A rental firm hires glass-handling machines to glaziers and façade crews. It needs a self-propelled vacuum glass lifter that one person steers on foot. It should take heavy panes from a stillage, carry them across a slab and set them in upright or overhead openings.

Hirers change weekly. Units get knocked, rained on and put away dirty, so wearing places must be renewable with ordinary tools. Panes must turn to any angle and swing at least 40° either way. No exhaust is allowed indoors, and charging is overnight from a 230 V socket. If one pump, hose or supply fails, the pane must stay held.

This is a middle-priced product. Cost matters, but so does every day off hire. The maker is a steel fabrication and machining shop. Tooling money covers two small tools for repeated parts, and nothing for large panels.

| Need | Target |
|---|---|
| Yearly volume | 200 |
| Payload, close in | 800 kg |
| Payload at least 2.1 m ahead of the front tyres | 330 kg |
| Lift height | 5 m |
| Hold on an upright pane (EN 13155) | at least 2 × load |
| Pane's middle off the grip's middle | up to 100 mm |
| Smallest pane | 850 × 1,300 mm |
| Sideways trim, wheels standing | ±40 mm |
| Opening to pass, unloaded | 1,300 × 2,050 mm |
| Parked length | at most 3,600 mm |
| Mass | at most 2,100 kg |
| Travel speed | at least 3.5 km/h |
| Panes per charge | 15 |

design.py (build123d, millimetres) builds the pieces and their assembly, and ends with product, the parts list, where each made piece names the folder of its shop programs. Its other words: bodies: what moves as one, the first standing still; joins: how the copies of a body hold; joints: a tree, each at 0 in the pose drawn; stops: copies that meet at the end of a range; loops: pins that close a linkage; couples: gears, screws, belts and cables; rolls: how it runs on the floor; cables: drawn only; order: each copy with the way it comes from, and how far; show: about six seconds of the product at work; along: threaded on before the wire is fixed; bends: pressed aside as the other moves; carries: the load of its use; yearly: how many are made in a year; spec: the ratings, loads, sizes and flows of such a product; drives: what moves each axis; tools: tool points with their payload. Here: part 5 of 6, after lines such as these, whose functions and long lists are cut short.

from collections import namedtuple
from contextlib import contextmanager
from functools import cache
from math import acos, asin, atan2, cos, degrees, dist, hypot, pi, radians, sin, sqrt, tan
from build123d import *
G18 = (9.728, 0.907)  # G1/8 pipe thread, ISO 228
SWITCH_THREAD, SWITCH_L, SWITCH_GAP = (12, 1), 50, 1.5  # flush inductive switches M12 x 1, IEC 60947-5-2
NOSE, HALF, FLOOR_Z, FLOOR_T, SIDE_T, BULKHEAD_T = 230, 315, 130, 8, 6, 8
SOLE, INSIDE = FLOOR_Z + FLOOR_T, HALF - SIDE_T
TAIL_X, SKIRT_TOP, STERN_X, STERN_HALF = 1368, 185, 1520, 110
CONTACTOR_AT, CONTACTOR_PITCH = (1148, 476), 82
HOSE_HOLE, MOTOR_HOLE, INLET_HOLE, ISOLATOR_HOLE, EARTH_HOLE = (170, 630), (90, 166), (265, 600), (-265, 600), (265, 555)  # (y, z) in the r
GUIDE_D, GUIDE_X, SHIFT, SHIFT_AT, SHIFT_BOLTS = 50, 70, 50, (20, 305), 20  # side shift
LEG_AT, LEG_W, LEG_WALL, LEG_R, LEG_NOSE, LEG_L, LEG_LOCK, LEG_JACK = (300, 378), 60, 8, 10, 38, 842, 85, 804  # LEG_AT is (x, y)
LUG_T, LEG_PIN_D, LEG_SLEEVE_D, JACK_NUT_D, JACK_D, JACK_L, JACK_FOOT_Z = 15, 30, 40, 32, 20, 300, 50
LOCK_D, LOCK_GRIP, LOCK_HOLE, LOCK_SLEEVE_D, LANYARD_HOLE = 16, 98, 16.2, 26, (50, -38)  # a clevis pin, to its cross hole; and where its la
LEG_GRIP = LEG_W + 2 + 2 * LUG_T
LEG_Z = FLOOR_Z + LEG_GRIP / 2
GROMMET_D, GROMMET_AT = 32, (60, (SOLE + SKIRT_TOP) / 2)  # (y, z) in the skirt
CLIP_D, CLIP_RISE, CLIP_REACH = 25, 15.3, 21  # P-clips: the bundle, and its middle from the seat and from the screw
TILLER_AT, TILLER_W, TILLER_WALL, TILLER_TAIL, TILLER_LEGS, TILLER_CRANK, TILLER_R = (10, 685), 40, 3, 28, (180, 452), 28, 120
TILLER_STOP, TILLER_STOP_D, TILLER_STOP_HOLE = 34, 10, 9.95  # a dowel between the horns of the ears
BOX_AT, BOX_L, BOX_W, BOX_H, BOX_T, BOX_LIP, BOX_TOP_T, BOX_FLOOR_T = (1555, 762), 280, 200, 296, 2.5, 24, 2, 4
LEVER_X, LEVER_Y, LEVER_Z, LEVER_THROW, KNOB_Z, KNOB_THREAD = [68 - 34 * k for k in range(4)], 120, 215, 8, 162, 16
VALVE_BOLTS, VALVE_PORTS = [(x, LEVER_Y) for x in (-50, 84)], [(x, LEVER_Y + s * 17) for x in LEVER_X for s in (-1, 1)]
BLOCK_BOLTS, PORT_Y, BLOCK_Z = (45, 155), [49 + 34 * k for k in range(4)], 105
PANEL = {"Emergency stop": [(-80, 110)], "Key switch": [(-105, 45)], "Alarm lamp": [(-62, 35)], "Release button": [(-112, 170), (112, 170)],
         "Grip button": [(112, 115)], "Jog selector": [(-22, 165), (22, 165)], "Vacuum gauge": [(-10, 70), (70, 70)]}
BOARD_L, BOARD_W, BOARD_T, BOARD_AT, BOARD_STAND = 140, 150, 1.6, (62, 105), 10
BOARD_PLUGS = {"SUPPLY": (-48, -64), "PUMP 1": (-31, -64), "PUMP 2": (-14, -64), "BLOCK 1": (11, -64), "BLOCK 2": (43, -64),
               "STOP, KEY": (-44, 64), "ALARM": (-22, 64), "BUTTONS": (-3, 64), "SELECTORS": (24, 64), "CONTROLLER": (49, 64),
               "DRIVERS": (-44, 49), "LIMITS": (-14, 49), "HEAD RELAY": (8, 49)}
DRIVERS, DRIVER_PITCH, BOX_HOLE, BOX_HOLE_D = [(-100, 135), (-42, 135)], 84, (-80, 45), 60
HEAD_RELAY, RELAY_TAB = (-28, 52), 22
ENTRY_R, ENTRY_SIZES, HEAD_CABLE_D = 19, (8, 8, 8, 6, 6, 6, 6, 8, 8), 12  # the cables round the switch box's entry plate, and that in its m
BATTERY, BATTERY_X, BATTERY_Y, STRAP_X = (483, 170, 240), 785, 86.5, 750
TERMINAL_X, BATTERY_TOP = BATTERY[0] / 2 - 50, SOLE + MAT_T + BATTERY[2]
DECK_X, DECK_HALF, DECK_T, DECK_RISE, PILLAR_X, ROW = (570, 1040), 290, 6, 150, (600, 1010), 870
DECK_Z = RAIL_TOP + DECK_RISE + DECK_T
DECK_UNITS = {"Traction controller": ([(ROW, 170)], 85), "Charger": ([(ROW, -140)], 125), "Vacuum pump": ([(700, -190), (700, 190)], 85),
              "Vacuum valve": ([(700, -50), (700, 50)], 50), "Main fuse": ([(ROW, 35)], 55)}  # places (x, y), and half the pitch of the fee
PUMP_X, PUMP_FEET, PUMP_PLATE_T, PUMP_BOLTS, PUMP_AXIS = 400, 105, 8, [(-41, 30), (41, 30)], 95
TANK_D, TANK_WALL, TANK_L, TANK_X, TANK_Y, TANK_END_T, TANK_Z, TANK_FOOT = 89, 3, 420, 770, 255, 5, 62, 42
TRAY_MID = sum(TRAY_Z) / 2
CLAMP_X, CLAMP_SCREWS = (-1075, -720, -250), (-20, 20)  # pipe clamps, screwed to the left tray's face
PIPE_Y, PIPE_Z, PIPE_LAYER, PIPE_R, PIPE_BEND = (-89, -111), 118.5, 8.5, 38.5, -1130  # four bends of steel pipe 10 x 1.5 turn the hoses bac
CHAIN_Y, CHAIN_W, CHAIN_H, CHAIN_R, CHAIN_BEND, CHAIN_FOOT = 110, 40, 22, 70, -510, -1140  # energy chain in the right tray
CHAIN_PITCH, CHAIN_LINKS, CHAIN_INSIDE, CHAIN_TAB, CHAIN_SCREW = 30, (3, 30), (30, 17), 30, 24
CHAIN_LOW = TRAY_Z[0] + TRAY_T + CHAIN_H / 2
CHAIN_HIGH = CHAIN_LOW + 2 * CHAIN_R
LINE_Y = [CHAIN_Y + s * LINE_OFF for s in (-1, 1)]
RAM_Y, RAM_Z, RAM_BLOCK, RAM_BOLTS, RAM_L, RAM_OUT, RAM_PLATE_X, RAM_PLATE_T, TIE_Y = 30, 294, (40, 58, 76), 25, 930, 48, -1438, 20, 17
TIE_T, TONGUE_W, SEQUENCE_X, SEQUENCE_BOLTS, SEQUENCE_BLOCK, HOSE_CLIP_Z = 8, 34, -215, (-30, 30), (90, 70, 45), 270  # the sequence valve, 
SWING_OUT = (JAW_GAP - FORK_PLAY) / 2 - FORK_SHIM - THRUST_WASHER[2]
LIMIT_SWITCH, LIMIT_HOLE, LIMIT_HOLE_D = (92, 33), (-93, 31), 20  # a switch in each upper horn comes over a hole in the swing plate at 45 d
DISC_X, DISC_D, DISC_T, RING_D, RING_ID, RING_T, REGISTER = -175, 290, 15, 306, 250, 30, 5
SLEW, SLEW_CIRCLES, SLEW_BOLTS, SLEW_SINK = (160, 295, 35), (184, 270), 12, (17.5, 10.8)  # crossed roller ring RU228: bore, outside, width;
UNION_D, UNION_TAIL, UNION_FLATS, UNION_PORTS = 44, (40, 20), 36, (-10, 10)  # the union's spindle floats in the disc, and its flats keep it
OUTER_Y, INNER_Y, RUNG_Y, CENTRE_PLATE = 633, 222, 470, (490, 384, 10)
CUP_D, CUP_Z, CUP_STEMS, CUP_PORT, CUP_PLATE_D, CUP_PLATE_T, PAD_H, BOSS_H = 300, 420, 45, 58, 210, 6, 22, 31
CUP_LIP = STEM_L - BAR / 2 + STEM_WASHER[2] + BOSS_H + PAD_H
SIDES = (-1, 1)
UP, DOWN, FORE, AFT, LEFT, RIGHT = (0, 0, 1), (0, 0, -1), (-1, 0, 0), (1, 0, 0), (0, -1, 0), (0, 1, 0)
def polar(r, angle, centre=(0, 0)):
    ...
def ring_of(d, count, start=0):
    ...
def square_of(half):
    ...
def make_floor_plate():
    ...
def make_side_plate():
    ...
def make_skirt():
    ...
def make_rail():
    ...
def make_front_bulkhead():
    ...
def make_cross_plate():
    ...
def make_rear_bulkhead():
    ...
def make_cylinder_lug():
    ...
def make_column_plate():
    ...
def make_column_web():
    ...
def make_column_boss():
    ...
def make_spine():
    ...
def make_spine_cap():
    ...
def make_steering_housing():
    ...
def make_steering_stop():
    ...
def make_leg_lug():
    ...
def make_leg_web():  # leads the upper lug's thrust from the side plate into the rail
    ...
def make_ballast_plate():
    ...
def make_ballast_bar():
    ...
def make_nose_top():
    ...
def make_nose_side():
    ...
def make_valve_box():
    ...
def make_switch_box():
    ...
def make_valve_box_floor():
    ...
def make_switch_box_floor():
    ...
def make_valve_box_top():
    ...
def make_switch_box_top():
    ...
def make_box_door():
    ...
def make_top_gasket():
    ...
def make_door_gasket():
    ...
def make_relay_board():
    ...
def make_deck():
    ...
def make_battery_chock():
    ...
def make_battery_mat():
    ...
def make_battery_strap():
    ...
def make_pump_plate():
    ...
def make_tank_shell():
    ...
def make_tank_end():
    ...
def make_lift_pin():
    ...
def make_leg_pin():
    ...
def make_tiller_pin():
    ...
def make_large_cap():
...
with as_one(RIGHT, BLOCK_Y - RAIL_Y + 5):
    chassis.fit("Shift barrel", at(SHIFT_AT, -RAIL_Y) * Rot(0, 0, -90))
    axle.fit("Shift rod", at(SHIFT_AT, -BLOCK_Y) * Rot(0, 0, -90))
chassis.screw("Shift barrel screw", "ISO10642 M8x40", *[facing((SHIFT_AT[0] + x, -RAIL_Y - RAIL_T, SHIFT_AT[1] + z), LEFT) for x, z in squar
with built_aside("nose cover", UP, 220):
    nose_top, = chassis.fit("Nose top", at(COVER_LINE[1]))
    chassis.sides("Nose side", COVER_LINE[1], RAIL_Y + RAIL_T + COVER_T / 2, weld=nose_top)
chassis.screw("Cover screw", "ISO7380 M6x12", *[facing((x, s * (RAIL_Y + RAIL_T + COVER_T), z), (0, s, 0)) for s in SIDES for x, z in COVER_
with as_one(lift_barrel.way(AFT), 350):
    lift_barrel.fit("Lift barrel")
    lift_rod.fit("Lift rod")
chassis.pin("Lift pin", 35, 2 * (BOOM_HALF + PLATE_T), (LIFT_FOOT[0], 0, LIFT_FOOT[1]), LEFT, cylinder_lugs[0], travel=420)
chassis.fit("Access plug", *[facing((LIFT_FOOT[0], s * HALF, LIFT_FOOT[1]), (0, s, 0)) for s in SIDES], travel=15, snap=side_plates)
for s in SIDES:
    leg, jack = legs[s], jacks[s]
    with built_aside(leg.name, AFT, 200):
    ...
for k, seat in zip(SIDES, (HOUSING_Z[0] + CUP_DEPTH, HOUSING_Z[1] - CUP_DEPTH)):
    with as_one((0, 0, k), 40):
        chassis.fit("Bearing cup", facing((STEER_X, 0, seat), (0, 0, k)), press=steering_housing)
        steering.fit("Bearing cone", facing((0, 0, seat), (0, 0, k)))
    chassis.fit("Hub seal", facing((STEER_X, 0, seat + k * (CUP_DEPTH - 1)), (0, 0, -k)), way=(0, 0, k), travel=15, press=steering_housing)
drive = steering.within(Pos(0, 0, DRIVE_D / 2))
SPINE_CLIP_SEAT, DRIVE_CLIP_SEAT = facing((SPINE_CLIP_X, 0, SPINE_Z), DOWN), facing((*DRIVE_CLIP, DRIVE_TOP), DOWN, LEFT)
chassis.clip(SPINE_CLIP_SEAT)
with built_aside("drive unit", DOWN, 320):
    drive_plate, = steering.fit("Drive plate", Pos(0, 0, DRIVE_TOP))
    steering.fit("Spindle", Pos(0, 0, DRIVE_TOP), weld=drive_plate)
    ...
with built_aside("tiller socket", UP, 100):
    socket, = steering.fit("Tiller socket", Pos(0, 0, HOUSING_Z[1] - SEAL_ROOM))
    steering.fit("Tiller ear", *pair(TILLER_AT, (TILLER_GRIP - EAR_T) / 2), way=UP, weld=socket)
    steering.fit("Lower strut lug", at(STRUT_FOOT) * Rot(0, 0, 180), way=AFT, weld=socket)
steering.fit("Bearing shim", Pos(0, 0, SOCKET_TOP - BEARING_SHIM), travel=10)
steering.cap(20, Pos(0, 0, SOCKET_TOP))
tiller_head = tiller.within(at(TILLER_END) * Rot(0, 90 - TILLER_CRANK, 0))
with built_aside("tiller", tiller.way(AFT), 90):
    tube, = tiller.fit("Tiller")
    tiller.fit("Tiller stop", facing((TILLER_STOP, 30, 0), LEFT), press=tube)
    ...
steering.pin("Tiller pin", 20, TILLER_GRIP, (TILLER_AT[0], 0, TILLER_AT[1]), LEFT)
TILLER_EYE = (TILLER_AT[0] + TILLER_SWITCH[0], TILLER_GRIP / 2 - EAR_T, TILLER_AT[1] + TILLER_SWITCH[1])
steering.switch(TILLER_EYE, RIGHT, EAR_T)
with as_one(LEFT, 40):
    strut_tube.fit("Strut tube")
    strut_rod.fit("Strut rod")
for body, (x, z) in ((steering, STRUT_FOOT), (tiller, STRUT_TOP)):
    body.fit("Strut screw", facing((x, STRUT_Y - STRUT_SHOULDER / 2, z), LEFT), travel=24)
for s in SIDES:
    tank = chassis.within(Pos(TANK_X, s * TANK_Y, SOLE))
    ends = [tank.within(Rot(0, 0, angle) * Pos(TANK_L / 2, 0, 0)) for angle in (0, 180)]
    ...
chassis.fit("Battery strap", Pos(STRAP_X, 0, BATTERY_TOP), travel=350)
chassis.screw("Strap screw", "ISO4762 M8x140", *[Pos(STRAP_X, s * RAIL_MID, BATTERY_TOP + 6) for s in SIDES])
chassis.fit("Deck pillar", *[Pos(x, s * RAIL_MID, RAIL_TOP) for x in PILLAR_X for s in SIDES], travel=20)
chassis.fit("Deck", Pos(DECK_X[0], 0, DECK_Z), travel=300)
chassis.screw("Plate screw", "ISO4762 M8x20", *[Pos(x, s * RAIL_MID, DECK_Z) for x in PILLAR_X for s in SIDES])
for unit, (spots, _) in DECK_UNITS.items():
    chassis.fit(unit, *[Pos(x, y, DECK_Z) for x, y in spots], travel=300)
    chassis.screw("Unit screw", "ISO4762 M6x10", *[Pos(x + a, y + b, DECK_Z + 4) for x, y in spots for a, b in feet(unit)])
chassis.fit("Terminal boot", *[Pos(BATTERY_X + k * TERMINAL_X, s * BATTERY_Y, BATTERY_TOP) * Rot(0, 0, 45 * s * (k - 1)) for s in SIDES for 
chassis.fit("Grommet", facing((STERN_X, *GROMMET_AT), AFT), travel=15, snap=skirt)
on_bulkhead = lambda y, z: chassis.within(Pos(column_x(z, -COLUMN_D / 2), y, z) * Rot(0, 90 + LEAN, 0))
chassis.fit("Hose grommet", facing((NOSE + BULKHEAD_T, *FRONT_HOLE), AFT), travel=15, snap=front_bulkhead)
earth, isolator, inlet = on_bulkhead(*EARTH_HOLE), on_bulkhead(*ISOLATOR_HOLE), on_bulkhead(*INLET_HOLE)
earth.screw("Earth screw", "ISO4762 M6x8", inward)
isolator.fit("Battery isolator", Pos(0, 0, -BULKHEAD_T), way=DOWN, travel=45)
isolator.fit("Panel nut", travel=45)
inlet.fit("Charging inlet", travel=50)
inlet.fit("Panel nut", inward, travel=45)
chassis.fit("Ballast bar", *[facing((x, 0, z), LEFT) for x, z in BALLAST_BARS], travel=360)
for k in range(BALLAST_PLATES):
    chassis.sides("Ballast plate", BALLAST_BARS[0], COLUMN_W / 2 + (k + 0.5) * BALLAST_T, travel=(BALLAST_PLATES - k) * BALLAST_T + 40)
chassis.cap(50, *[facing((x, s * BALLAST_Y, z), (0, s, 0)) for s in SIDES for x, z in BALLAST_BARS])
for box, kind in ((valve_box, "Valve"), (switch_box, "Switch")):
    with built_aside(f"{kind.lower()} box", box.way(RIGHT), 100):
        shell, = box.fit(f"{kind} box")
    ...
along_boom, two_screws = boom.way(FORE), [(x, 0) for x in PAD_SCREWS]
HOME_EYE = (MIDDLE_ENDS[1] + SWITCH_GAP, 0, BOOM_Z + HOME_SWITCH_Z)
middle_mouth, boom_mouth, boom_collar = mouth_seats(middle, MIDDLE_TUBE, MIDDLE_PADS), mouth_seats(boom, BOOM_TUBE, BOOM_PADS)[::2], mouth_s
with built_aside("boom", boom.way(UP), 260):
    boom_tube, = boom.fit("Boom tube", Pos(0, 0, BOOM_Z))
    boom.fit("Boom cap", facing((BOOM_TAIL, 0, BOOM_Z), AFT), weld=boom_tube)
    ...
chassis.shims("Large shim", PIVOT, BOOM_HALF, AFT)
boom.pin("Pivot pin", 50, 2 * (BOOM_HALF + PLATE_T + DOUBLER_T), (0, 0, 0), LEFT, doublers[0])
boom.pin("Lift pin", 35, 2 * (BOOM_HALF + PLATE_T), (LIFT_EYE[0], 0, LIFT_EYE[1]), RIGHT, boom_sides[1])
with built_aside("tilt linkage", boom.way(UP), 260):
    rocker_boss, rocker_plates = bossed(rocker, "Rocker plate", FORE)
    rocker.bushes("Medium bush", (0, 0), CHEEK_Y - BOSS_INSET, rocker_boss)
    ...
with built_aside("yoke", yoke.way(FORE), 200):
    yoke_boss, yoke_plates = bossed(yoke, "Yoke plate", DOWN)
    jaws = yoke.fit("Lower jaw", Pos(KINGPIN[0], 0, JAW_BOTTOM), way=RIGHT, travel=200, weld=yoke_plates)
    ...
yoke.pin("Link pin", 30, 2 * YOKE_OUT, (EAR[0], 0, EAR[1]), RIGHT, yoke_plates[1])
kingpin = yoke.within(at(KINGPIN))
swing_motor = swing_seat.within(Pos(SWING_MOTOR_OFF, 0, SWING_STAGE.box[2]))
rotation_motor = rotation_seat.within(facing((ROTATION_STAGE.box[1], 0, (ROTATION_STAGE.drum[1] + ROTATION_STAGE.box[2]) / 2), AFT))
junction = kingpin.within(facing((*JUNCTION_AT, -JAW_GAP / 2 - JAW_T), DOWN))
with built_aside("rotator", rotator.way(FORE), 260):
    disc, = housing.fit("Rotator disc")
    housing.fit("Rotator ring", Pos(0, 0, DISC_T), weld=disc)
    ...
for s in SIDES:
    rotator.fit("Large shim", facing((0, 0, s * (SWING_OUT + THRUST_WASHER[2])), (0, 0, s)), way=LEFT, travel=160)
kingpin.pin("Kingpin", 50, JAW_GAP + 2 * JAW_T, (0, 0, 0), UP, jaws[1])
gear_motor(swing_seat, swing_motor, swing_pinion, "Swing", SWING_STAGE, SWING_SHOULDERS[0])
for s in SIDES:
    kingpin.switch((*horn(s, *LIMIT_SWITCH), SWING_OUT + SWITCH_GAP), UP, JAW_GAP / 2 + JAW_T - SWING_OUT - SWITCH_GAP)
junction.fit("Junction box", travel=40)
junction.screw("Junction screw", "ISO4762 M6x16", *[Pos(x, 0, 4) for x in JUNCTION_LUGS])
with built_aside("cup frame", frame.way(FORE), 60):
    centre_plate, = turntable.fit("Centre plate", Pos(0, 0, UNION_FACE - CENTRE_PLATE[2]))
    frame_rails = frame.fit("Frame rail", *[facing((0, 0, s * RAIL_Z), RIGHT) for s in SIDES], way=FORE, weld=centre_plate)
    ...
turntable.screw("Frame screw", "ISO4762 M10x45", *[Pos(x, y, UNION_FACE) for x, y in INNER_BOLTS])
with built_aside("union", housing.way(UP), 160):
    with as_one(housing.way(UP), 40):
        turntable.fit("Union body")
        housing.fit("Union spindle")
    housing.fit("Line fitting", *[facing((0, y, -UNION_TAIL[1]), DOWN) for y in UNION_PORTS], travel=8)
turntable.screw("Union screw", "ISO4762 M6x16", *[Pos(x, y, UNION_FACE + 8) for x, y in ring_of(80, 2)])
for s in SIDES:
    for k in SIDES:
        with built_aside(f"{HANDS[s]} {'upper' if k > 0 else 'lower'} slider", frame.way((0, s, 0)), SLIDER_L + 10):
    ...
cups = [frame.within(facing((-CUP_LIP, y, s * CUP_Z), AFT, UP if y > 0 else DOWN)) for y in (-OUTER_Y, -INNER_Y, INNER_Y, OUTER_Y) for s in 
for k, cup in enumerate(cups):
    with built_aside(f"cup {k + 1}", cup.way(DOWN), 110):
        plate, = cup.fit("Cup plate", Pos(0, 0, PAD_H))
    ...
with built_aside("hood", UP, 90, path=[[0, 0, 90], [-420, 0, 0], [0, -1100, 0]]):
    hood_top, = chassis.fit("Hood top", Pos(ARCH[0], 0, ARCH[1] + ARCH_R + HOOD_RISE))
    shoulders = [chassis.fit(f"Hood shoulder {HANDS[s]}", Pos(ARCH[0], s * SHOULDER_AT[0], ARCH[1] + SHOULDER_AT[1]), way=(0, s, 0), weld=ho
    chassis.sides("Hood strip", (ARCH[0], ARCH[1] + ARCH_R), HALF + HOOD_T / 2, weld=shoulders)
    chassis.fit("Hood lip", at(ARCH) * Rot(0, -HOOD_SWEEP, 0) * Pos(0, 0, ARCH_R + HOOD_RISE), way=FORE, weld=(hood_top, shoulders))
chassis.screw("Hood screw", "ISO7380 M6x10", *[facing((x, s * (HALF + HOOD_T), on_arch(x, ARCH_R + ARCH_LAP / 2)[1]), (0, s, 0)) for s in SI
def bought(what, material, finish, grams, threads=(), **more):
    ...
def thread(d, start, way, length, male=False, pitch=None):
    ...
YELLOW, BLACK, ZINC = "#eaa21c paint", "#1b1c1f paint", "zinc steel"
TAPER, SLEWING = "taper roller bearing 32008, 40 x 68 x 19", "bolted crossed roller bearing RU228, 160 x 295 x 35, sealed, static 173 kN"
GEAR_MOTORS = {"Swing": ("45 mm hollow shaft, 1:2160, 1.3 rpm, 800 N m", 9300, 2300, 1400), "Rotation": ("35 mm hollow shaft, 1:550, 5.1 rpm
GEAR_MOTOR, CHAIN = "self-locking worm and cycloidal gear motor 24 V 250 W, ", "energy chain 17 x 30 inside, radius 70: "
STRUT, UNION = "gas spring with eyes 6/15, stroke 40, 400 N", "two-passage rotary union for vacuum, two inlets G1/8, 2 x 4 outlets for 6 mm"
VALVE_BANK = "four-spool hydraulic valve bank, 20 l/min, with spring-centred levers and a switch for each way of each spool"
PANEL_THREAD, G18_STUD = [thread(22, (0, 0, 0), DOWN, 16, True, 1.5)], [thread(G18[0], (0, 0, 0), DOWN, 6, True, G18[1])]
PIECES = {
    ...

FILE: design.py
    **{f"{job} {part}": bought(GEAR_MOTOR + build, material, finish, grams) for job, (build, reducer_g, worm_g, shaft_g) in GEAR_MOTORS.items()
       for part, material, finish, grams in (("reducer", "steel", "steel", reducer_g), ("worm box", "aluminium", "aluminium", worm_g), ("motor", "steel", BLACK, 2100), ("shaft", "steel", "steel", shaft_g))},
    "Slewing outer ring": bought(SLEWING, "bearing steel 100Cr6", YELLOW, 6546),
    "Slewing inner ring": bought(SLEWING, "bearing steel 100Cr6", "ground steel", 4854, [thread(10, (x, y, 0), UP, SLEW[2]) for x, y in INNER_BOLTS]),
    "Union body": bought(UNION, "aluminium", "aluminium", 650),
    "Union spindle": bought(UNION, "stainless steel", "stainless steel", 450, [thread(G18[0], (0, y, -UNION_TAIL[1]), UP, 10, pitch=G18[1]) for y in UNION_PORTS]),
    "Cup valve": bought("hand slide valve G1/8 for 6 mm tube", "brass", "black plastic", 70, G18_STUD),
    **{name: bought("push-in fitting G1/8 for 8 mm tube", "brass", "nickel", 14, G18_STUD) for name in ("Tank fitting", "Line fitting")},
    "Cup cover": bought("dust cover for a 300 mm cup, film with an elastic hem", "TPE", "#55b4e8 plastic", 15),
    "Valve bank": bought(VALVE_BANK, "cast iron", BLACK, 7000, [thread(8, (x, y, 0), UP, 20) for x, y in VALVE_BOLTS]),
    "Valve lever": bought(VALVE_BANK, "steel", ZINC, 80, [thread(8, (0, 0, KNOB_Z), UP, KNOB_THREAD, True)]),
    "Lever knob": bought("tapered lever knob M8", "PA6", "black plastic", 6, [thread(8, (0, 0, 0), UP, KNOB_THREAD + 2)]),
    "Holding block": bought("block of two double pilot check valves, G1/4, 250 bar", "steel", BLACK, 3000, [thread(13.157, (-24, y, s * 35), (0, 0, -s), 12, pitch=1.337) for s in SIDES for y in PORT_Y]),
    "Sequence valve": bought("double sequence valve for two cylinders, G1/4, 250 bar", "steel", ZINC, 2100),
    "Hose fitting": bought("crimp hose fitting DN6, G1/4", "steel", "brass", 60, [thread(13.157, (0, 0, 0), DOWN, 10, True, 1.337)]),
    "Power unit": bought("hydraulic power unit 24 V 2.2 kW, 6 l/min at 190 bar, 6 l tank, relief and proportional valve", "steel", "#3a3b3d paint", 22000, [thread(10, (x, y, 0), UP, 24) for x, y in PUMP_BOLTS]),
    "Battery": bought("sealed lead-acid battery 12 V 150 Ah, M8 terminals", "ABS", "dark grey plastic", 43000),
    "Traction controller": bought("AC traction controller 24 V 250 A with brake and contactor outputs and programmable inputs", "aluminium", "black plastic", 1700),
    "Charger": bought("automatic charger 230 V to 24 V 15 A, sealed, with mains lead", "aluminium", "aluminium", 2600),
    "Vacuum pump": bought("diaphragm vacuum pump 24 V 60 W, 35 l/min, -85 kPa", "aluminium", "aluminium", 1900),
    "Vacuum valve": bought("vacuum block 24 V: filter with water trap, check valve, 3/2 release valve, and vacuum switches for pump and alarm", "aluminium", "aluminium", 450),
    "Main fuse": bought("fuse holder with 200 A main fuse and 60 A branch fuse", "PBT-GF30", "black plastic", 180),
    "Contactor": bought("DC contactor 24 V 200 A", "PBT-GF30", "black plastic", 700, [thread(8, (s * CONTACTOR_PITCH / 2, 0, 0), UP, 16) for s in SIDES]),
    "Motor driver": bought("reversing DC motor driver 24 V 250 W, with current limit", "aluminium", "black paint", 160),
    "Head relay": bought("power relay 24 V 70 A with bracket and 40 A fuse", "PBT-GF30", "black plastic", 55),
    "Junction box": bought("junction box IP67 with four glands and eight terminals", "PC", "dark grey plastic", 140),
    "Proximity switch": bought("inductive proximity switch M12 x 1, flush, 24 V, PNP, normally open, 4 mm", "stainless steel", "stainless steel", 30, [thread(SWITCH_THREAD[0], (0, 0, 0), UP, SWITCH_L - 5, True, SWITCH_THREAD[1])]),
    "Emergency stop": bought("latching mushroom stop switch for a 22 mm hole, 24 V 10 A, 2 NC", "PA6", "#b5202a plastic", 60, PANEL_THREAD),
    "Key switch": bought("key selector switch 22 mm, 24 V 10 A, 2 NO", "PA6", "chrome", 70, PANEL_THREAD),
    "Release button": bought("push button switch 22 mm with guard ring, spring return, 24 V 10 A, NO", "PA6", "#e8b23a plastic", 50, PANEL_THREAD),
    "Grip button": bought("push button switch 22 mm, spring return, 24 V 10 A, NC", "PA6", "green plastic", 40, PANEL_THREAD),
    "Jog selector": bought("three-position selector switch 22 mm, spring return, 24 V 10 A", "PA6", "black plastic", 45, PANEL_THREAD),
    "Battery isolator": bought("battery isolator switch 24 V 250 A, M10 studs", "PBT-GF30", "black plastic", 260, [thread(22, (0, 0, 0), UP, 18, True, 1.5)]),
    "Alarm lamp": bought("signal lamp with sounder 22 mm, 8 to 30 V, red", "PC", "red plastic", 25, PANEL_THREAD),
    "Vacuum gauge": bought("panel vacuum gauge 63, -1 to 0 bar, back entry", "stainless steel", "stainless steel", 130, PANEL_THREAD),
    "Charging inlet": bought("panel mains connector 230 V, two poles and earth, with fuse and cap", "PA6", "black plastic", 40, PANEL_THREAD),
    "Panel nut": bought("panel nut M22 x 1.5", "PA6", "black plastic", 3, [thread(22, (0, 0, 0), UP, 6, pitch=1.5)]),
}


# ======================================================================== Hoses and cables

def line(d, finish, *stretches):
    """A hose or cable through stretches (body, point, point, ...); it takes each point on the bisector."""
    spots = [(body.name, Vector(body.point(*point))) for body, *points in stretches for point in points]
    chords = [(b - a).normalized() for (_, a), (_, b) in zip(spots, spots[1:])]
    return {"d": d, "finish": finish, "through": [[name, [round(v, 1) for v in spot], [round(v, 3) for v in (before + after).normalized()]]
                                                  for (name, spot), before, after in zip(spots, chords[:1] + chords, chords + chords[-1:])]}


def beside(u, v, *stretches):
    """The stretches of one lead of a bundle, u and v off its middle."""
    side, lead = Vector(UP), []
    for name, spot, along in line(0, None, *stretches)["through"]:
        side = (side - Vector(along) * side.dot(Vector(along))).normalized()
        lead.append((Body(name), Vector(spot) + side * u + Vector(along).cross(side) * v))
    return lead


def coil(r, turns, *spine, start=0):
    """Points of a coiled tube round a spine of points."""
    axis, steps = Edge.make_spline([Vector(p) for p in spine]), 4 * turns
    points = []
    for k in range(steps + 1):
        along = axis % (k / steps)
        across = along.cross(Vector(RIGHT)).normalized()
        u, v = polar(r, start + 90 * k)
        points.append(tuple(axis @ (k / steps) + across * u + along.cross(across) * v))
    return points


def through_bulkhead(side, u, v):
    """Out of the hood's room through one of its two holes, u and v off the middle."""
    return [(x, side * HOSE_HOLE[0] + u, HOSE_HOLE[1] + v) for x in (1330, 1390)]


def bend(centre, r, y, first, last):
    return [(x, y, z) for x, z in (polar(r, angle, centre) for angle in range(first, last + (1 if last > first else -1), 45 if last > first else -45))]


def chain_way(y):
    return (boom, *[(x, y, CHAIN_LOW) for x in (CHAIN_FOOT + CHAIN_TAB + CHAIN_LINKS[0] * CHAIN_PITCH + 4, -900, -780, -660, CHAIN_BEND - 40)],
            *bend((CHAIN_BEND, CHAIN_LOW + CHAIN_R), CHAIN_R, y, -90, 90))


def through_chain(y, z):
    """Up behind the column, along the right tray at height z, and back through the energy chain."""
    return ((chassis, (1715, y + 10, 700), (1735, y, 900), (1748, y, 1125), (1768, y - 10, 1262)),
            (boom, (-30, y - 18, z + 73), (-215, 84, z + 24), *[(x, 83.5, z) for x in range(-400, -1001, -100)], (-1090, 83.5, z + 35), (-1165, 86, z + 76), (-1205, (y + 86) / 2, 150),
             (-1170, y, CHAIN_LOW + 2), (CHAIN_FOOT, y, CHAIN_LOW + 1)), chain_way(y), (middle, *[(x, y, CHAIN_HIGH) for x in (CHAIN_BEND - 40, -950, RAM_PLATE_X + 90)]))


def hanging_coil(k):
    """One of the three lines of the coil between ram plate and yoke: 3 m of each, for a span of 1.6 m at full stroke."""
    turns = coil(38, 13, *[(x, 118, z) for x, z in ((-1560, 70), (-1640, 5), (-1725, -51), (-1890, -90), (-2015, -65), (-2095, -10))], start=120 * k)
    return (middle, *turns[:12]), (inner, *turns[12:-4]), (Body(yoke.name, inner.frame), *turns[-4:])


def into_box(k):
    """From the hood's room up through the switch box's entry plate."""
    u, v, _ = ENTRIES[k]
    x, y = BOX_HOLE[0] + u, BOX_HOLE[1] + v
    return (chassis, *through_bulkhead(1, v, 14 - u)), (switch_box, (x - 20, y + 25, -80 - u / 2), *[(x, y, z) for z in (-30, -8, 8, 25)])


def onto(k, x, y, z):
    """The same, and over onto a terminal."""
    return *into_box(k), (switch_box, ((BOX_HOLE[0] + ENTRIES[k][0] + x) / 2, (BOX_HOLE[1] + ENTRIES[k][1] + y) / 2, 100), (x, y, z + 32), (x, y, z))


def plug(name, off=0, rise=0):
    return BOARD_AT[0] + BOARD_PLUGS[name][0] + off, BOARD_AT[1] + BOARD_PLUGS[name][1], BOX_FLOOR_T + BOARD_STAND + BOARD_T + 10 + rise


def jumper(d, finish, a, b, rise=30):
    """A lead in the switch box, from one terminal over to another."""
    return line(d, finish, (switch_box, a, (a[0], a[1], a[2] + rise / 2), ((a[0] + b[0]) / 2, (a[1] + b[1]) / 2, max(a[2], b[2]) + rise), (b[0], b[1], b[2] + rise / 2), b))


HOSE, RED, GREY, WHITE = "black rubber", "red plastic", "grey plastic", "white plastic"
PORT_TOP, STUD, POST = RAM_Z + 37, DECK_Z + 66, BATTERY_TOP + 8
BACK_PORT, FRONT_PORT, PIPE_END = RAM_PLATE_X + RAM_L - 65, RAM_PLATE_X + 65, CLAMP_X[0] - 14
CABLES = []

# ---- Oil: pressure and return; lift and side shift straight from the valve bank; telescope and tilt through the holding block
for k, y in enumerate((10, 50)):
    s = SIDES[k]
    CABLES.append(line(12, HOSE, (chassis, (PUMP_X + 30, y, 466), (PUMP_X + 34, y, 500), (520, y - 30, 575), (800, -60 + 8 * s, 600), (1100, -140 + 8 * s, 640), *through_bulkhead(-1, 22 + 7 * s, 20), (1540, -110 + 8 * s, 660)),
                       (valve_box, (-78, 45 - 9 * s, -25), (-84, 45 - 9 * s, 15), (-100, 80 - 9 * s, 75), (-86, 118 - 9 * s, 100), (VALVE_BOLTS[0][0] - 12, 120 - 9 * s, 102))))
ports = [(valve_box, (x, y, -16), (x, y, -45)) for x, y in VALVE_PORTS]
for k, s in enumerate(SIDES):
    CABLES.append(line(10, HOSE, ports[k], (chassis, (1455, -170 - 15 * s, 662), *through_bulkhead(-1, -14 * s - 8, 4)[::-1], (1230, -130 - 14 * s, 630)),
                       (lift_barrel, (400, -60 + 20 * s, 100), (320, 18 * s, 76), (290, 18 * s, 74), (275, 18 * s, 74))))
    CABLES.append(line(10, HOSE, ports[2 + k], (chassis, (1475, -170 - 15 * s, 640), *through_bulkhead(-1, -14 * s, -16)[::-1], (1050, -110 - 8 * s, 585), (640, -95 - 7 * s, 570), (400, -75 - 7 * s, 505), (290, -60 - 9 * s, 420),
                                                (250, -60 - 9 * s, 348), (215, -60 - 9 * s, 338), (110, -65 - 40 * s, 342), (60, -65 - 55 * s, 344), (SHIFT_AT[0] + 11, -65 - 55 * s, 344))))
for k, port_y in enumerate(PORT_Y):
    y, s, (x0, y0) = PIPE_Y[k // 2], SIDES[k % 2], VALVE_PORTS[4 + k]
    layer = s * PIPE_LAYER
    low, high = PIPE_Z + layer, PIPE_Z + 2 * PIPE_R - layer
    CABLES.append(line(12, HOSE, ports[4 + k], (valve_box, ((x0 - 164) / 2, (y0 + port_y) / 2, -125 + 16 * k), (-164, port_y, -20), (-164, port_y, BLOCK_Z - 85))))
    CABLES.append(line(12, HOSE, (valve_box, (-164, port_y, BLOCK_Z + 85), (-165, port_y, BLOCK_Z + 120)), (chassis, (1748 + layer, y, 1125), (1768 + layer, y, 1262)),
                       (boom, (-30, y, 190 + layer), *[(CLAMP_X[-1] + u, y, 2 * TRAY_MID - PIPE_Z + layer) for u in (20, -20)], (-420, y, low + 8), *[(x, y, low) for x in (-560, *CLAMP_X[1::-1], PIPE_END)])))
    CABLES.append(line(10, ZINC, (boom, (PIPE_END, y, low), *bend((PIPE_BEND, PIPE_Z + PIPE_R), PIPE_R - layer, y, 270, 90), (PIPE_END, y, high))))
    CABLES += [line(16, ZINC, (boom, (PIPE_END, y, z), (PIPE_END - 30, y, z))) for z in (low, high)]  # the unions
    rolling_loop = boom, (PIPE_END, y, high), (-1000, y, high - 4), (-780, y, high - 6), *bend((-455, 290), 290 - high, y, -90, 90)  # its radius is 86 or 103
    if k < 2:  # to the sequence valve, which runs the middle stage out first and in last
        half = SEQUENCE_BLOCK[0] / 2
        CABLES.append(line(12, HOSE, rolling_loop, (sequence, (190, y + 18, 44 + layer), (115, 12 * s - 22, 36), (half + 20, 12 * s, 32), (half, 12 * s, 32))))
        CABLES.append(line(10, ZINC, (sequence, (half, 27 * s, 9), (half + 30, 27 * s, 9)), (middle, (BACK_PORT - 40, RAM_Y * s, PORT_TOP), (BACK_PORT - 11, RAM_Y * s, PORT_TOP))))
        CABLES.append(line(10, HOSE, (sequence, (-half, 26 * s, 30), (-half - 60, 28 * s, 36)), (middle, (-980, RAM_Y * s, PORT_TOP + 12), (-1150, RAM_Y * s, PORT_TOP), (FRONT_PORT + 11, RAM_Y * s, PORT_TOP))))
    else:  # past the clip on the ram plate they lie in a loose bight beside the cheek, which the inner stage draws out: 1.7 m of hose for a span of 0.7 m
        clip_y = -RAM_PLATE_HALF - CLIP_RISE
        CABLES.append(line(12, HOSE, rolling_loop,
                           (middle, (-640, y + 2, 368 + layer), (-850, y + 14, 305 + layer), (-1030, y + 18, 275 + layer), (-1232, y + 20, 330 + layer), (-1340, y + 25, 305 + layer),
                            *[(RAM_PLATE_X + x, clip_y, HOSE_CLIP_Z + 6 * s) for x in (10, -25)], (-1545, -86, 205 + layer)),
                           (inner, (-1650, -86, 112 + layer), (-1810, -86, 100 + layer), (-1940, -90, 165 + layer), (-2035, -105, 260 + layer), (-2075, -170, 315 + layer), (-2020, -235, 290 + layer),
                            (-1925, -205, 205 + layer), (-1800, -135, 150 + layer), (-1650, -112, 165 + layer), (-1530 - layer, -112, 275)),
                           (tilt_barrel, (-120 + layer, 112, 5), (-250 - 16 * s, 110, 64 + layer), (-308 - 16 * s, 88, 64 + layer), (-330 - 16 * s, 30, 64))))

# ---- Vacuum: two circuits, each pump, block, tank, gauge; then along the boom and through the union to four cups
for k, s in enumerate(SIDES):
    (pump_x, pump_y), (block_x, block_y), y = DECK_UNITS["Vacuum pump"][0][k], DECK_UNITS["Vacuum valve"][0][k], LINE_Y[k]
    tap, gauge = TANK_L / 2 + TANK_END_T + 22, PANEL["Vacuum gauge"][k]
    CABLES.append(line(8, WHITE, (chassis, (pump_x, pump_y + 42, DECK_Z + 118), (670, pump_y + 42, DECK_Z + 118), (618, (pump_y + block_y + 42) / 2, 510), (630, block_y + 8 * s, 460), (block_x - 38, block_y + 8 * s, 452))))
    CABLES.append(line(8, WHITE, (chassis, (block_x - 38, block_y - 8 * s, 447), (625, block_y - 8 * s, 447), (555, 130 * s, 440), (530, 235 * s, 380), (505, TANK_Y * s, 260), (512, TANK_Y * s, 226), (TANK_X - tap, TANK_Y * s, SOLE + TANK_Z + 20))))
    CABLES.append(line(8, WHITE, (chassis, (TANK_X + tap, TANK_Y * s, SOLE + TANK_Z + 20), (1025, TANK_Y * s, 224), (1046, 240 * s, 270), (1054, 215 * s, 390), (1058, 175 * s, 530), (1040, 110, 600 + 5 * s), (1190, 150, 640 + 5 * s)),
                       *into_box(7 + k), (switch_box, (gauge[0] - 25, gauge[1] - 10, 170), (*gauge, 230), (*gauge, BOX_H - 41))))
    CABLES.append(line(CHAIN_H, "black plastic", chain_way(CHAIN_Y + s * (CHAIN_W - CHAIN_H) / 2)))  # the links that roll, between the chain's foot and its upper run
    CABLES.append(line(8, HOSE, (chassis, (block_x + 38, block_y, 450), (770, block_y, 462), (800, 60 + 40 * s, 545), (1100, 130 + 8 * s, 600), *through_bulkhead(1, 8 + 7 * s, -24), (1560, 150 + 7 * s, 612)),
                       *through_chain(y, 123 + 4.5 * s), (middle, (RAM_PLATE_X + 20, y, CHAIN_HIGH))))
    CABLES.append(line(8, WHITE, (middle, (RAM_PLATE_X - RAM_PLATE_T - 20, y, CHAIN_HIGH), (-1512, y, CHAIN_HIGH - 25), (-1522, y, 150)), *hanging_coil(k), (kingpin, (60, 175, -160 + 5 * s), (-30, 215, -135 + 5 * s)),
                       (rotator, (-140, 185, -70 + 5 * s), (-148, 135, -8 + 5 * s), (-125, 88, 5 * s), (-92 + 8 * s, 50, 5 * s), (-98 + 4 * s, UNION_PORTS[k] + 8, 2 * s), (DISC_X + UNION_TAIL[1] + 20, UNION_PORTS[k], 0))))
for k, cup in enumerate(cups):
    y, s = (-OUTER_Y, -INNER_Y, INNER_Y, OUTER_Y)[k // 2], SIDES[k % 2]
    side, outer = SIDES[y > 0], abs(y) == OUTER_Y
    spot = lambda x, radius, angle: (x, side * polar(radius, angle)[0], s * polar(radius, angle)[1])
    angle, valve_y = (22.5 if outer else 67.5), y - side * CUP_PORT
    way = [spot(6, 42, angle), spot(2, 65, angle), spot(-40, 130, angle)]
    if outer:
        way += [(-42, side * 380, s * 20), (-42, side * 505, s * 8), *coil(20, 5, (0, side * 545, s * 12), (0, side * 545, s * 118)), (44, side * 555, s * 135)]
    else:
        way += [(-40, side * 80, s * 205), (0, side * 105, s * 255)]
    CABLES.append(line(6, WHITE, (frame, *way, (52, valve_y, s * 330), (62, valve_y, s * (CUP_Z - 25)), (45, valve_y, s * (CUP_Z - 2)), (PAD_H + BOSS_H + 92 - CUP_LIP, valve_y, s * CUP_Z))))

# ---- Battery circuit
front, rear, face = BATTERY_X - TERMINAL_X, BATTERY_X + TERMINAL_X, INSIDE - 70
studs, inputs = ROW + 47, lambda u, y: (ROW - 42 + u, y, DECK_Z + 72)  # of the controller
CABLES += [
    line(12, HOSE, (chassis, (front, 10 - BATTERY_Y, POST), (front, 0, POST + 2), (front, BATTERY_Y - 10, POST))),
    line(12, RED, (chassis, (rear + 10, BATTERY_Y, POST), (1015, BATTERY_Y - 2, POST + 2), (1050, 70, 432), (1010, 48, 469), (ROW + 35, 35, 469))),
    line(12, RED, (chassis, (ROW - 35, 35, 469), (ROW - 68, 45, 480), (ROW - 55, 80, 545), (1040, 150, 550), (1115, 205, 500), (CONTACTOR_AT[0] - 20, face - 6, CONTACTOR_AT[1]))),
    line(12, RED, (chassis, (ROW - 35, 35, 467), (ROW - 72, 20, 478), (ROW - 65, -15, 535), (1040, -130, 540), (1115, -205, 500), (CONTACTOR_AT[0] - 20, 6 - face, CONTACTOR_AT[1]))),
    line(12, RED, (chassis, (CONTACTOR_AT[0] + 20, face - 6, CONTACTOR_AT[1]), (1160, 200, 462), (1100, 195, 462), (1000, 218, 492), (studs, 220, STUD))),
    line(12, RED, (chassis, (CONTACTOR_AT[0] + 20, 6 - face, CONTACTOR_AT[1]), (1160, -195, 492), (1060, -170, 560), (780, -20, 575), (560, 130, 545), (455, 228, 468), (PUMP_X + 24, 240, 452))),
    line(12, HOSE, (chassis, (rear + 10, -BATTERY_Y, POST), (1030, -BATTERY_Y - 4, POST), (1110, -150, 420), (1225, -200, 480), (1265, -262, 570)), (isolator, (0, -15, -72))),
    line(12, HOSE, (isolator, (0, 15, -72)), (chassis, (1255, -225, 590), (1120, -130, 545), (1060, 0, 530), (1030, 90, 505), (970, 118, STUD), (studs, 120, STUD))),
    line(8, HOSE, (chassis, (ROW + 55, -26, 455), (ROW + 90, -10, 462), (1060, -70, 470), (1150, -165, 545), (1240, -250, 575)), (isolator, (0, -15, -68))),
    line(5, "#7fb530 plastic", (inlet, (0, 0, -45), (8, 0, -66)), (earth, (-8, 0, -52), (0, 0, -28), (0, 0, -BULKHEAD_T - 4))),
    line(12, HOSE, (chassis, (studs - 7, 120, STUD + 4), (ROW + 25, 118, 530), (780, 110, 562), (560, 160, 525), (440, 190, 500), (390, 228, 475), (PUMP_X - 18, 240, 456))),
    line(8, GREY, (chassis, (ROW + 45, -26, 462), (ROW + 45, 0, 468), (ROW + 32, 30, 470))),
    line(8, GREY, (chassis, (ROW + 64, -140, 462), (1010, -130, 470), (1065, 0, 510), (1130, 140, 560), (1260, 250, 610)), (inlet, (0, 0, -65), (0, 0, -45))),
    line(6, HOSE, (chassis, inputs(0, 185), (ROW - 35, 185, 530), (1000, 190, 585), *through_bulkhead(1, 26, -6), (1560, 130, 585), (1690, 55, 585)), (steering, (-50, 0, 615)),
         (tiller, (-TILLER_TAIL - 15, 0, 10), (-12, 0, 13.5), (TILLER_STOP, 0, 12), (TILLER_LEGS[0] - 40, 0, 3), (TILLER_LEGS[0] + 35, 0, 21)), (tiller_head, (0, 0, -100), (0, 0, -45))),
    line(4, GREY, (chassis, inputs(4, 190), (ROW - 30, 192, 535), (1010, 195, 595), *through_bulkhead(1, 33, 6), (1560, 150, 575), (1660, 170, 560), (1760, 160, 600)),
         (steering.within(facing(TILLER_EYE, RIGHT)), (0, 0, SWITCH_L + 30), (0, 0, SWITCH_L))),
    line(4, GREY, (chassis, inputs(4, 150), (ROW - 30, 148, 540), (1050, 130, 600), *through_bulkhead(1, -30, -8), (1560, 110, 630), (1705, 75, 700), (1728, 70, 900), (1760, 55, 1125), (1810, 30, 1250)),
         (boom.within(facing(HOME_EYE, AFT)), (-15, 0, SWITCH_L + 30), (0, 0, SWITCH_L))),
    line(5, GREY, (chassis, inputs(0, 155), (ROW - 35, 150, 535), (1010, 40, 570), (1120, -120, 520)), (lift_barrel, (250, -112, 66), (235, -75, 66))),
    line(5, GREY, (chassis, inputs(-8, 165), (ROW - 58, 160, 545), (700, 80, 590), (450, 30, 545), (PUMP_X - 20, 30, 498))),
    line(5, GREY, (chassis, inputs(7, 170), (ROW - 25, 165, 545), (1050, -70, 610), *through_bulkhead(-1, -18, 24), (1540, -135, 680)), (valve_box, (-68, 45, -20), (-68, 50, 15), (-56, 72, 50), (-50, LEVER_Y - 30, 58))),
    *[line(5, GREY, (chassis, inputs(2, 160 + 10 * s), (ROW - 30, 160 + 10 * s, 528), (1030, 150 * s, 575), (1125, 235 * s, 545), (CONTACTOR_AT[0], 280 * s, CONTACTOR_AT[1] + 30))) for s in SIDES],
    *[line(2, "stainless steel", (chassis.within(Pos(LEG_AT[0] + LANYARD_HOLE[0], s * (LEG_AT[1] + LANYARD_HOLE[1]), LEG_Z + LEG_GRIP / 2)), (0, 0, -LUG_T), (0, 0, 15), (25, -8 * s, 75), (80, -10 * s, 60), (75, -8 * s, 22)),
           (locks[s], (0, -38, 12.6))) for s in SIDES],  # the lock pins' lanyards
]

# ---- Drive motor: three phases of 16 mm2, and a lead for brake and speed sensor; 420 mm of loop between the clips, where full lock takes 360
DRIVE_WAY = ((chassis, (1010, 168, STUD), (1075, 155, 465), (1115, 135, 380), (1138, 122, 260), (1180, 102, 195)),
             (on_bulkhead(*MOTOR_HOLE), *[(0, 0, z) for z in (-48, -26, 10, 34)]), (chassis, (1420, 72, 162), *[(STERN_X + x, *GROMMET_AT) for x in (-40, -15, 6, 18)],
              (1567, 62, 194), (1573, 66, 244), (1598, 60, 287), (1620, 36, 313)), (chassis.within(SPINE_CLIP_SEAT), (0, -10, CLIP_RISE), (0, 10, CLIP_RISE)),
             (chassis, (1618, -70, 300), (1600, -140, 280), (1615, -205, 268)),
             (steering, (-125, -215, 268), (-100, -165, 275), (-102, -118, 284), (-82, -90, 289)), (steering.within(DRIVE_CLIP_SEAT), (0, 10, CLIP_RISE), (0, -10, CLIP_RISE)),
             (drive, (5, -92, 139), (34, -130, 134), (22, -178, 108), (2, -168, 80), (0, -128, 78)))
for y, (u, v) in zip((145, 170, 195), ring_of(11.6, 3)):
    CABLES.append(line(10, HOSE, (chassis, (studs, y, STUD), (studs + 30, y, STUD)), *beside(u, v, *DRIVE_WAY)))
CABLES.append(line(6, GREY, (chassis, inputs(-6, 192), (ROW - 35, 190, 530), (940, 180, 530)), *beside(-9.2, 0, *DRIVE_WAY)))

# ---- Switch box: its looms from the deck, its own leads, and the cable to the head
relay = [(HEAD_RELAY[0] + x, HEAD_RELAY[1] + y, BOX_FLOOR_T + 39) for x, y in square_of(8)]
driver = lambda k, u: (DRIVERS[k][0] + u, DRIVERS[k][1] - 28, BOX_FLOOR_T + 46)
split_end, coupling = (*BOX_HOLE, 75), [(RAM_PLATE_X - x, CHAIN_Y, CHAIN_HIGH + 32) for x in (18, 68)]
CABLES += [
    line(8, RED, (chassis, (ROW - 30, 35, 473), (ROW - 25, 42, 510), (1100, 120, 590)), *onto(0, *relay[0])),
    line(8, HOSE, (chassis, (studs - 7, 114, STUD + 2), (studs + 8, 105, 535), (1100, 135, 575)), *onto(1, *driver(0, 8))),
    line(8, GREY, (chassis, inputs(-6, 178), (ROW - 40, 180, 540), (1100, 170, 630)), *onto(2, *plug("CONTROLLER"))),
    jumper(6, RED, relay[1], driver(0, 0)), jumper(6, RED, driver(0, 0), driver(1, 0)), jumper(4, RED, relay[0], plug("SUPPLY", -2.5)),
    jumper(6, HOSE, driver(0, 8), driver(1, 8), 40), jumper(4, HOSE, driver(1, 8), plug("SUPPLY", 2.5)), jumper(4, GREY, plug("HEAD RELAY"), relay[3], 45),
    *[jumper(5, GREY, plug("DRIVERS", 5 * s), driver(k, 17), 50) for k, s in enumerate(SIDES)],
    *[jumper(6, GREY, split_end, end, 35) for end in (driver(0, -12), driver(1, -12), plug("LIMITS"))],
    line(HEAD_CABLE_D, HOSE, (switch_box, split_end, *[(*BOX_HOLE, z) for z in (8, -8, -35)], (BOX_HOLE[0] + 35, BOX_HOLE[1], -90)), (chassis, (1620, 105, 660)), *through_chain(CHAIN_Y, 108),
         (middle, *[(RAM_PLATE_X + x, CHAIN_Y, CHAIN_HIGH + z) for x, z in ((48, 1), (24, 17), (-5, 32))], coupling[0])),
    line(20, "black plastic", (middle, *coupling)),  # an eight-pole coupling to the spiral cable
    line(HEAD_CABLE_D, "light grey plastic", (middle, coupling[1], *[(RAM_PLATE_X + x, CHAIN_Y + 8, CHAIN_HIGH + z) for x, z in ((-108, -5), (-108, -100))]), *hanging_coil(2),
         (junction, (45, -115, 55), (18, -80, 20), (18, -42, 18))),
    line(8, HOSE, (junction, (0, -42, 18), (0, -80, 18)), (kingpin, (110, 235, -70), (165, 250, 20), (195, 262, 160)), (swing_motor, (80, 0, 75), (35, 0, 100))),
    line(8, HOSE, (junction, (-46, 17, 22), (-80, 17, 28)), (kingpin, (-25, 75, -140), (10, 30, -215)), (rotator, (0, -10, -300)), (rotation_motor, (30, 0, 178), (0, 0, 160), (0, 0, 128))),
]
for k, s in enumerate(SIDES):
    (pump_x, pump_y), (block_x, block_y), (x, y) = DECK_UNITS["Vacuum pump"][0][k], DECK_UNITS["Vacuum valve"][0][k], horn(s, *LIMIT_SWITCH)
    CABLES.append(line(6, GREY, (chassis, (pump_x + 36, pump_y - 40, DECK_Z + 39), (762, pump_y - 40, 480), (800, pump_y - 20, 570), (1060, 110, 660 + 5 * s)), *onto(3 + k, *plug(f"PUMP {k + 1}"))))
    CABLES.append(line(6, GREY, (chassis, (block_x + 20, block_y, DECK_Z + 70), (725, block_y, 530), (820, block_y + 20, 605), (1060, 130, 680 + 5 * s)), *onto(5 + k, *plug(f"BLOCK {k + 1}"))))
    end = SWING_OUT + SWITCH_GAP + SWITCH_L
    CABLES.append(line(4, GREY, (kingpin, (x, y, end), (x + 5, y - 5 * s, end + 22), (-5, 30 + 35 * s, end + 22), (35, 60, 112 + 2 * s), (115, 62, 108 + 2 * s), (166 + 2 * s, 72, 92), (174 + 2 * s, 85, 0), (165 + 2 * s, 125, -78), (105, 175, -100 + 2 * s)),
                       (junction, (-15, -75, 26 + 2 * s), (-18, -42, 18 + 2 * s))))
for device, name in (("Emergency stop", "STOP, KEY"), ("Key switch", "STOP, KEY"), ("Alarm lamp", "ALARM"), ("Release button", "BUTTONS"), ("Grip button", "BUTTONS"), ("Jog selector", "SELECTORS")):
    CABLES += [line(4, GREY, (switch_box, (x, y, BOX_H - 41), (x, y, 225), plug(name, x / 25, 50), plug(name, x / 25))) for x, y in PANEL[device]]


def copies(name, piece):
    return [place * piece for place in PLACES[name]]


if __name__ == "__main__":
    assembly = Compound(children=[
        PLACES["Floor plate"][0] * make_floor_plate(),  # Floor plate-1
        *copies("Column plate", make_column_plate()),  # Column plate
        *copies("Column web", make_column_web()),  # Column web
        PLACES["Column boss"][0] * make_column_boss(),  # Column boss-1
        PLACES["Spine"][0] * make_spine(),  # Spine-1
        PLACES["Steering housing"][0] * make_steering_housing(),  # Steering housing-1
        PLACES["Spine cap"][0] * make_spine_cap(),  # Spine cap-1
        PLACES["Steering stop"][0] * make_steering_stop(),  # Steering stop-1
        PLACES["Rear bulkhead"][0] * make_rear_bulkhead(),  # Rear bulkhead-1
        PLACES["Skirt"][0] * make_skirt(),  # Skirt-1
        *copies("Cylinder lug", make_cylinder_lug()),  # Cylinder lug
        PLACES["Cross plate"][0] * make_cross_plate(),  # Cross plate-1
        *copies("Rail", make_rail()),  # Rail
        PLACES["Front bulkhead"][0] * make_front_bulkhead(),  # Front bulkhead-1
        *copies("Side plate", make_side_plate()),  # Side plate
        *copies("Battery chock", make_battery_chock()),  # Battery chock
        *copies("Leg lug", make_leg_lug()),  # Leg lug
        *copies("Leg web", make_leg_web()),  # Leg web
        *copies("Leg stop", make_leg_stop()),  # Leg stop
        *copies("Large bush", make_large_bush()),  # Large bush
        *copies("Grease nipple", make_grease_nipple()),  # Grease nipple
        PLACES["Shift barrel"][0] * make_shift_barrel(),  # Shift barrel-1
        PLACES["Shift rod"][0] * make_shift_rod(),  # Shift rod-1

        *copies("Shift barrel screw", make_screw(SCREWS["Shift barrel screw"])),  # Shift barrel screw
        PLACES["Nose top"][0] * make_nose_top(),  # Nose top-1
        *copies("Nose side", make_nose_side()),  # Nose side
        *copies("Cover screw", make_screw(SCREWS["Cover screw"])),  # Cover screw
        *copies("Guide bar", make_guide_bar()),  # Guide bar
        *copies("End block", make_end_block()),  # End block
        *copies("Stub axle", make_stub_axle()),  # Stub axle
        *copies("Axle screw", make_screw(SCREWS["Axle screw"])),  # Axle screw
        PLACES["Axle beam"][0] * make_axle_beam(),  # Axle beam-1
        *copies("Large cap", make_large_cap()),  # Large cap
        *copies("Large cap screw", make_screw(SCREWS["Large cap screw"])),  # Large cap screw
        *copies("Hub", make_hub()),  # Hub
        *copies("Hub flange", make_hub_flange()),  # Hub flange
        *copies("Bearing cup", make_bearing_cup()),  # Bearing cup
        *copies("Bearing cone", make_bearing_cone()),  # Bearing cone
        *copies("Front rim", make_front_rim()),  # Front rim
        *copies("Front tyre", make_front_tyre()),  # Front tyre
        *copies("Wheel bolt", make_screw(SCREWS["Wheel bolt"])),  # Wheel bolt
        *copies("Hub seal", make_hub_seal()),  # Hub seal
        *copies("Bearing shim", make_bearing_shim()),  # Bearing shim
        *copies("Axle cap", make_axle_cap()),  # Axle cap
        *copies("Axle cap screw", make_screw(SCREWS["Axle cap screw"])),  # Axle cap screw
        PLACES["Lift barrel"][0] * make_lift_barrel(),  # Lift barrel-1
        PLACES["Lift rod"][0] * make_lift_rod(),  # Lift rod-1
        *copies("Pin keeper", make_pin_keeper()),  # Pin keeper
        *copies("Lift pin", make_lift_pin()),  # Lift pin
        *copies("Medium cap", make_medium_cap()),  # Medium cap
        *copies("Medium cap screw", make_screw(SCREWS["Medium cap screw"])),  # Medium cap screw
        *copies("Access plug", make_access_plug()),  # Access plug
        *copies("Leg", make_leg()),  # Leg
        *copies("Leg sleeve", make_leg_sleeve()),  # Leg sleeve
        *copies("Lock sleeve", make_lock_sleeve()),  # Lock sleeve
        *copies("Jack nut", make_jack_nut()),  # Jack nut
        *copies("Leg cap", make_leg_cap()),  # Leg cap
        *copies("Jack screw", make_screw(SCREWS["Jack screw"])),  # Jack screw
        *copies("Jack foot", make_jack_foot()),  # Jack foot
        *copies("Jack knob", make_jack_knob()),  # Jack knob
        *copies("Leg pin", make_leg_pin()),  # Leg pin
        *copies("Lock pin", make_lock_pin()),  # Lock pin
        *copies("Lock clip", make_lock_clip()),  # Lock clip
        *copies("Cable clip", make_cable_clip()),  # Cable clip
        *copies("Clip screw", make_screw(SCREWS["Clip screw"])),  # Clip screw
        PLACES["Drive plate"][0] * make_drive_plate(),  # Drive plate-1
        PLACES["Spindle"][0] * make_spindle(),  # Spindle-1
        PLACES["Spindle key"][0] * make_spindle_key(),  # Spindle key-1
        *copies("Stop screw", make_screw(SCREWS["Stop screw"])),  # Stop screw
        PLACES["Drive gear case"][0] * make_drive_gear_case(),  # Drive gear case-1
        PLACES["Drive motor"][0] * make_drive_motor(),  # Drive motor-1
        PLACES["Drive brake"][0] * make_drive_brake(),  # Drive brake-1
        PLACES["Drive rim"][0] * make_drive_rim(),  # Drive rim-1
        PLACES["Drive tyre"][0] * make_drive_tyre(),  # Drive tyre-1
        *copies("Drive screw", make_screw(SCREWS["Drive screw"])),  # Drive screw
        PLACES["Tiller socket"][0] * make_tiller_socket(),  # Tiller socket-1
        *copies("Tiller ear", make_tiller_ear()),  # Tiller ear
        PLACES["Lower strut lug"][0] * make_lower_strut_lug(),  # Lower strut lug-1
        *copies("Small cap", make_small_cap()),  # Small cap
        *copies("Small cap screw", make_screw(SCREWS["Small cap screw"])),  # Small cap screw
        PLACES["Tiller"][0] * make_tiller(),  # Tiller-1
        PLACES["Tiller stop"][0] * make_tiller_stop(),  # Tiller stop-1
        PLACES["Upper strut lug"][0] * make_upper_strut_lug(),  # Upper strut lug-1
        PLACES["Tiller cam"][0] * make_tiller_cam(),  # Tiller cam-1
        PLACES["Tiller head"][0] * make_tiller_head(),  # Tiller head-1
        PLACES["Tiller fascia"][0] * make_tiller_fascia(),  # Tiller fascia-1
        PLACES["Belly switch"][0] * make_belly_switch(),  # Belly switch-1
        PLACES["Throttle"][0] * make_throttle(),  # Throttle-1
        PLACES["Tiller screw"][0] * make_screw(SCREWS["Tiller screw"]),  # Tiller screw-1
        PLACES["Tiller pin"][0] * make_tiller_pin(),  # Tiller pin-1
        *copies("Proximity switch", make_proximity_switch()),  # Proximity switch
        *copies("Switch nut", make_switch_nut()),  # Switch nut
        PLACES["Strut tube"][0] * make_strut_tube(),  # Strut tube-1
        PLACES["Strut rod"][0] * make_strut_rod(),  # Strut rod-1
        *copies("Strut screw", make_strut_screw()),  # Strut screw
        *copies("Tank shell", make_tank_shell()),  # Tank shell
        *copies("Tank end", make_tank_end()),  # Tank end
        *copies("Tank screw", make_screw(SCREWS["Tank screw"])),  # Tank screw
        *copies("Tank fitting", make_tank_fitting()),  # Tank fitting
        *copies("Contactor", make_contactor()),  # Contactor
        *copies("Contactor screw", make_screw(SCREWS["Contactor screw"])),  # Contactor screw
        PLACES["Battery mat"][0] * make_battery_mat(),  # Battery mat-1
        *copies("Battery", make_battery()),  # Battery
        PLACES["Battery strap"][0] * make_battery_strap(),  # Battery strap-1
        *copies("Strap screw", make_screw(SCREWS["Strap screw"])),  # Strap screw
        PLACES["Pump plate"][0] * make_pump_plate(),  # Pump plate-1
        PLACES["Power unit"][0] * make_power_unit(),  # Power unit-1
        *copies("Power unit screw", make_screw(SCREWS["Power unit screw"])),  # Power unit screw
        *copies("Plate screw", make_screw(SCREWS["Plate screw"])),  # Plate screw
        *copies("Deck pillar", make_deck_pillar()),  # Deck pillar
        PLACES["Deck"][0] * make_deck(),  # Deck-1
        PLACES["Traction controller"][0] * make_traction_controller(),  # Traction controller-1
        *copies("Unit screw", make_screw(SCREWS["Unit screw"])),  # Unit screw
        PLACES["Charger"][0] * make_charger(),  # Charger-1
        *copies("Vacuum pump", make_vacuum_pump()),  # Vacuum pump
        *copies("Vacuum valve", make_vacuum_valve()),  # Vacuum valve
        PLACES["Main fuse"][0] * make_main_fuse(),  # Main fuse-1
        *copies("Terminal boot", make_terminal_boot()),  # Terminal boot
        PLACES["Grommet"][0] * make_grommet(),  # Grommet-1
        *copies("Hose grommet", make_hose_grommet()),  # Hose grommet
        PLACES["Bulkhead grommet"][0] * make_bulkhead_grommet(),  # Bulkhead grommet-1
        PLACES["Earth screw"][0] * make_screw(SCREWS["Earth screw"]),  # Earth screw-1
        PLACES["Battery isolator"][0] * make_battery_isolator(),  # Battery isolator-1
        *copies("Panel nut", make_panel_nut()),  # Panel nut
        PLACES["Charging inlet"][0] * make_charging_inlet(),  # Charging inlet-1
        *copies("Ballast bar", make_ballast_bar()),  # Ballast bar
        *copies("Ballast plate", make_ballast_plate()),  # Ballast plate
        PLACES["Valve box"][0] * make_valve_box(),  # Valve box-1
        *copies("Clinch nut", make_clinch_nut()),  # Clinch nut
        PLACES["Valve box floor"][0] * make_valve_box_floor(),  # Valve box floor-1
        PLACES["Box grommet"][0] * make_box_grommet(),  # Box grommet-1
        *copies("Box screw", make_screw(SCREWS["Box screw"])),  # Box screw
        PLACES["Valve bank"][0] * make_valve_bank(),  # Valve bank-1
        *copies("Valve lever", make_valve_lever()),  # Valve lever
        PLACES["Holding block"][0] * make_holding_block(),  # Holding block-1
        *copies("Block screw", make_screw(SCREWS["Block screw"])),  # Block screw
        *copies("Block nut", make_block_nut()),  # Block nut
        *copies("Hose fitting", make_hose_fitting()),  # Hose fitting
        *copies("Box door", make_box_door()),  # Box door
        *copies("Panel screw", make_screw(SCREWS["Panel screw"])),  # Panel screw
        PLACES["Valve box top"][0] * make_valve_box_top(),  # Valve box top-1
        *copies("Lever knob", make_lever_knob()),  # Lever knob
        PLACES["Switch box"][0] * make_switch_box(),  # Switch box-1
        PLACES["Switch box floor"][0] * make_switch_box_floor(),  # Switch box floor-1
        PLACES["Entry plate"][0] * make_entry_plate(),  # Entry plate-1
        *copies("Board spacer", make_board_spacer()),  # Board spacer
        PLACES["Relay board"][0] * make_relay_board(),  # Relay board-1
        *copies("Board screw", make_screw(SCREWS["Board screw"])),  # Board screw
        *copies("Motor driver", make_motor_driver()),  # Motor driver
        PLACES["Head relay"][0] * make_head_relay(),  # Head relay-1
        *copies("Driver screw", make_screw(SCREWS["Driver screw"])),  # Driver screw
        PLACES["Door gasket"][0] * make_door_gasket(),  # Door gasket-1
        *copies("Door screw", make_screw(SCREWS["Door screw"])),  # Door screw
        PLACES["Switch box top"][0] * make_switch_box_top(),  # Switch box top-1
        PLACES["Top gasket"][0] * make_top_gasket(),  # Top gasket-1
        PLACES["Emergency stop"][0] * make_emergency_stop(),  # Emergency stop-1
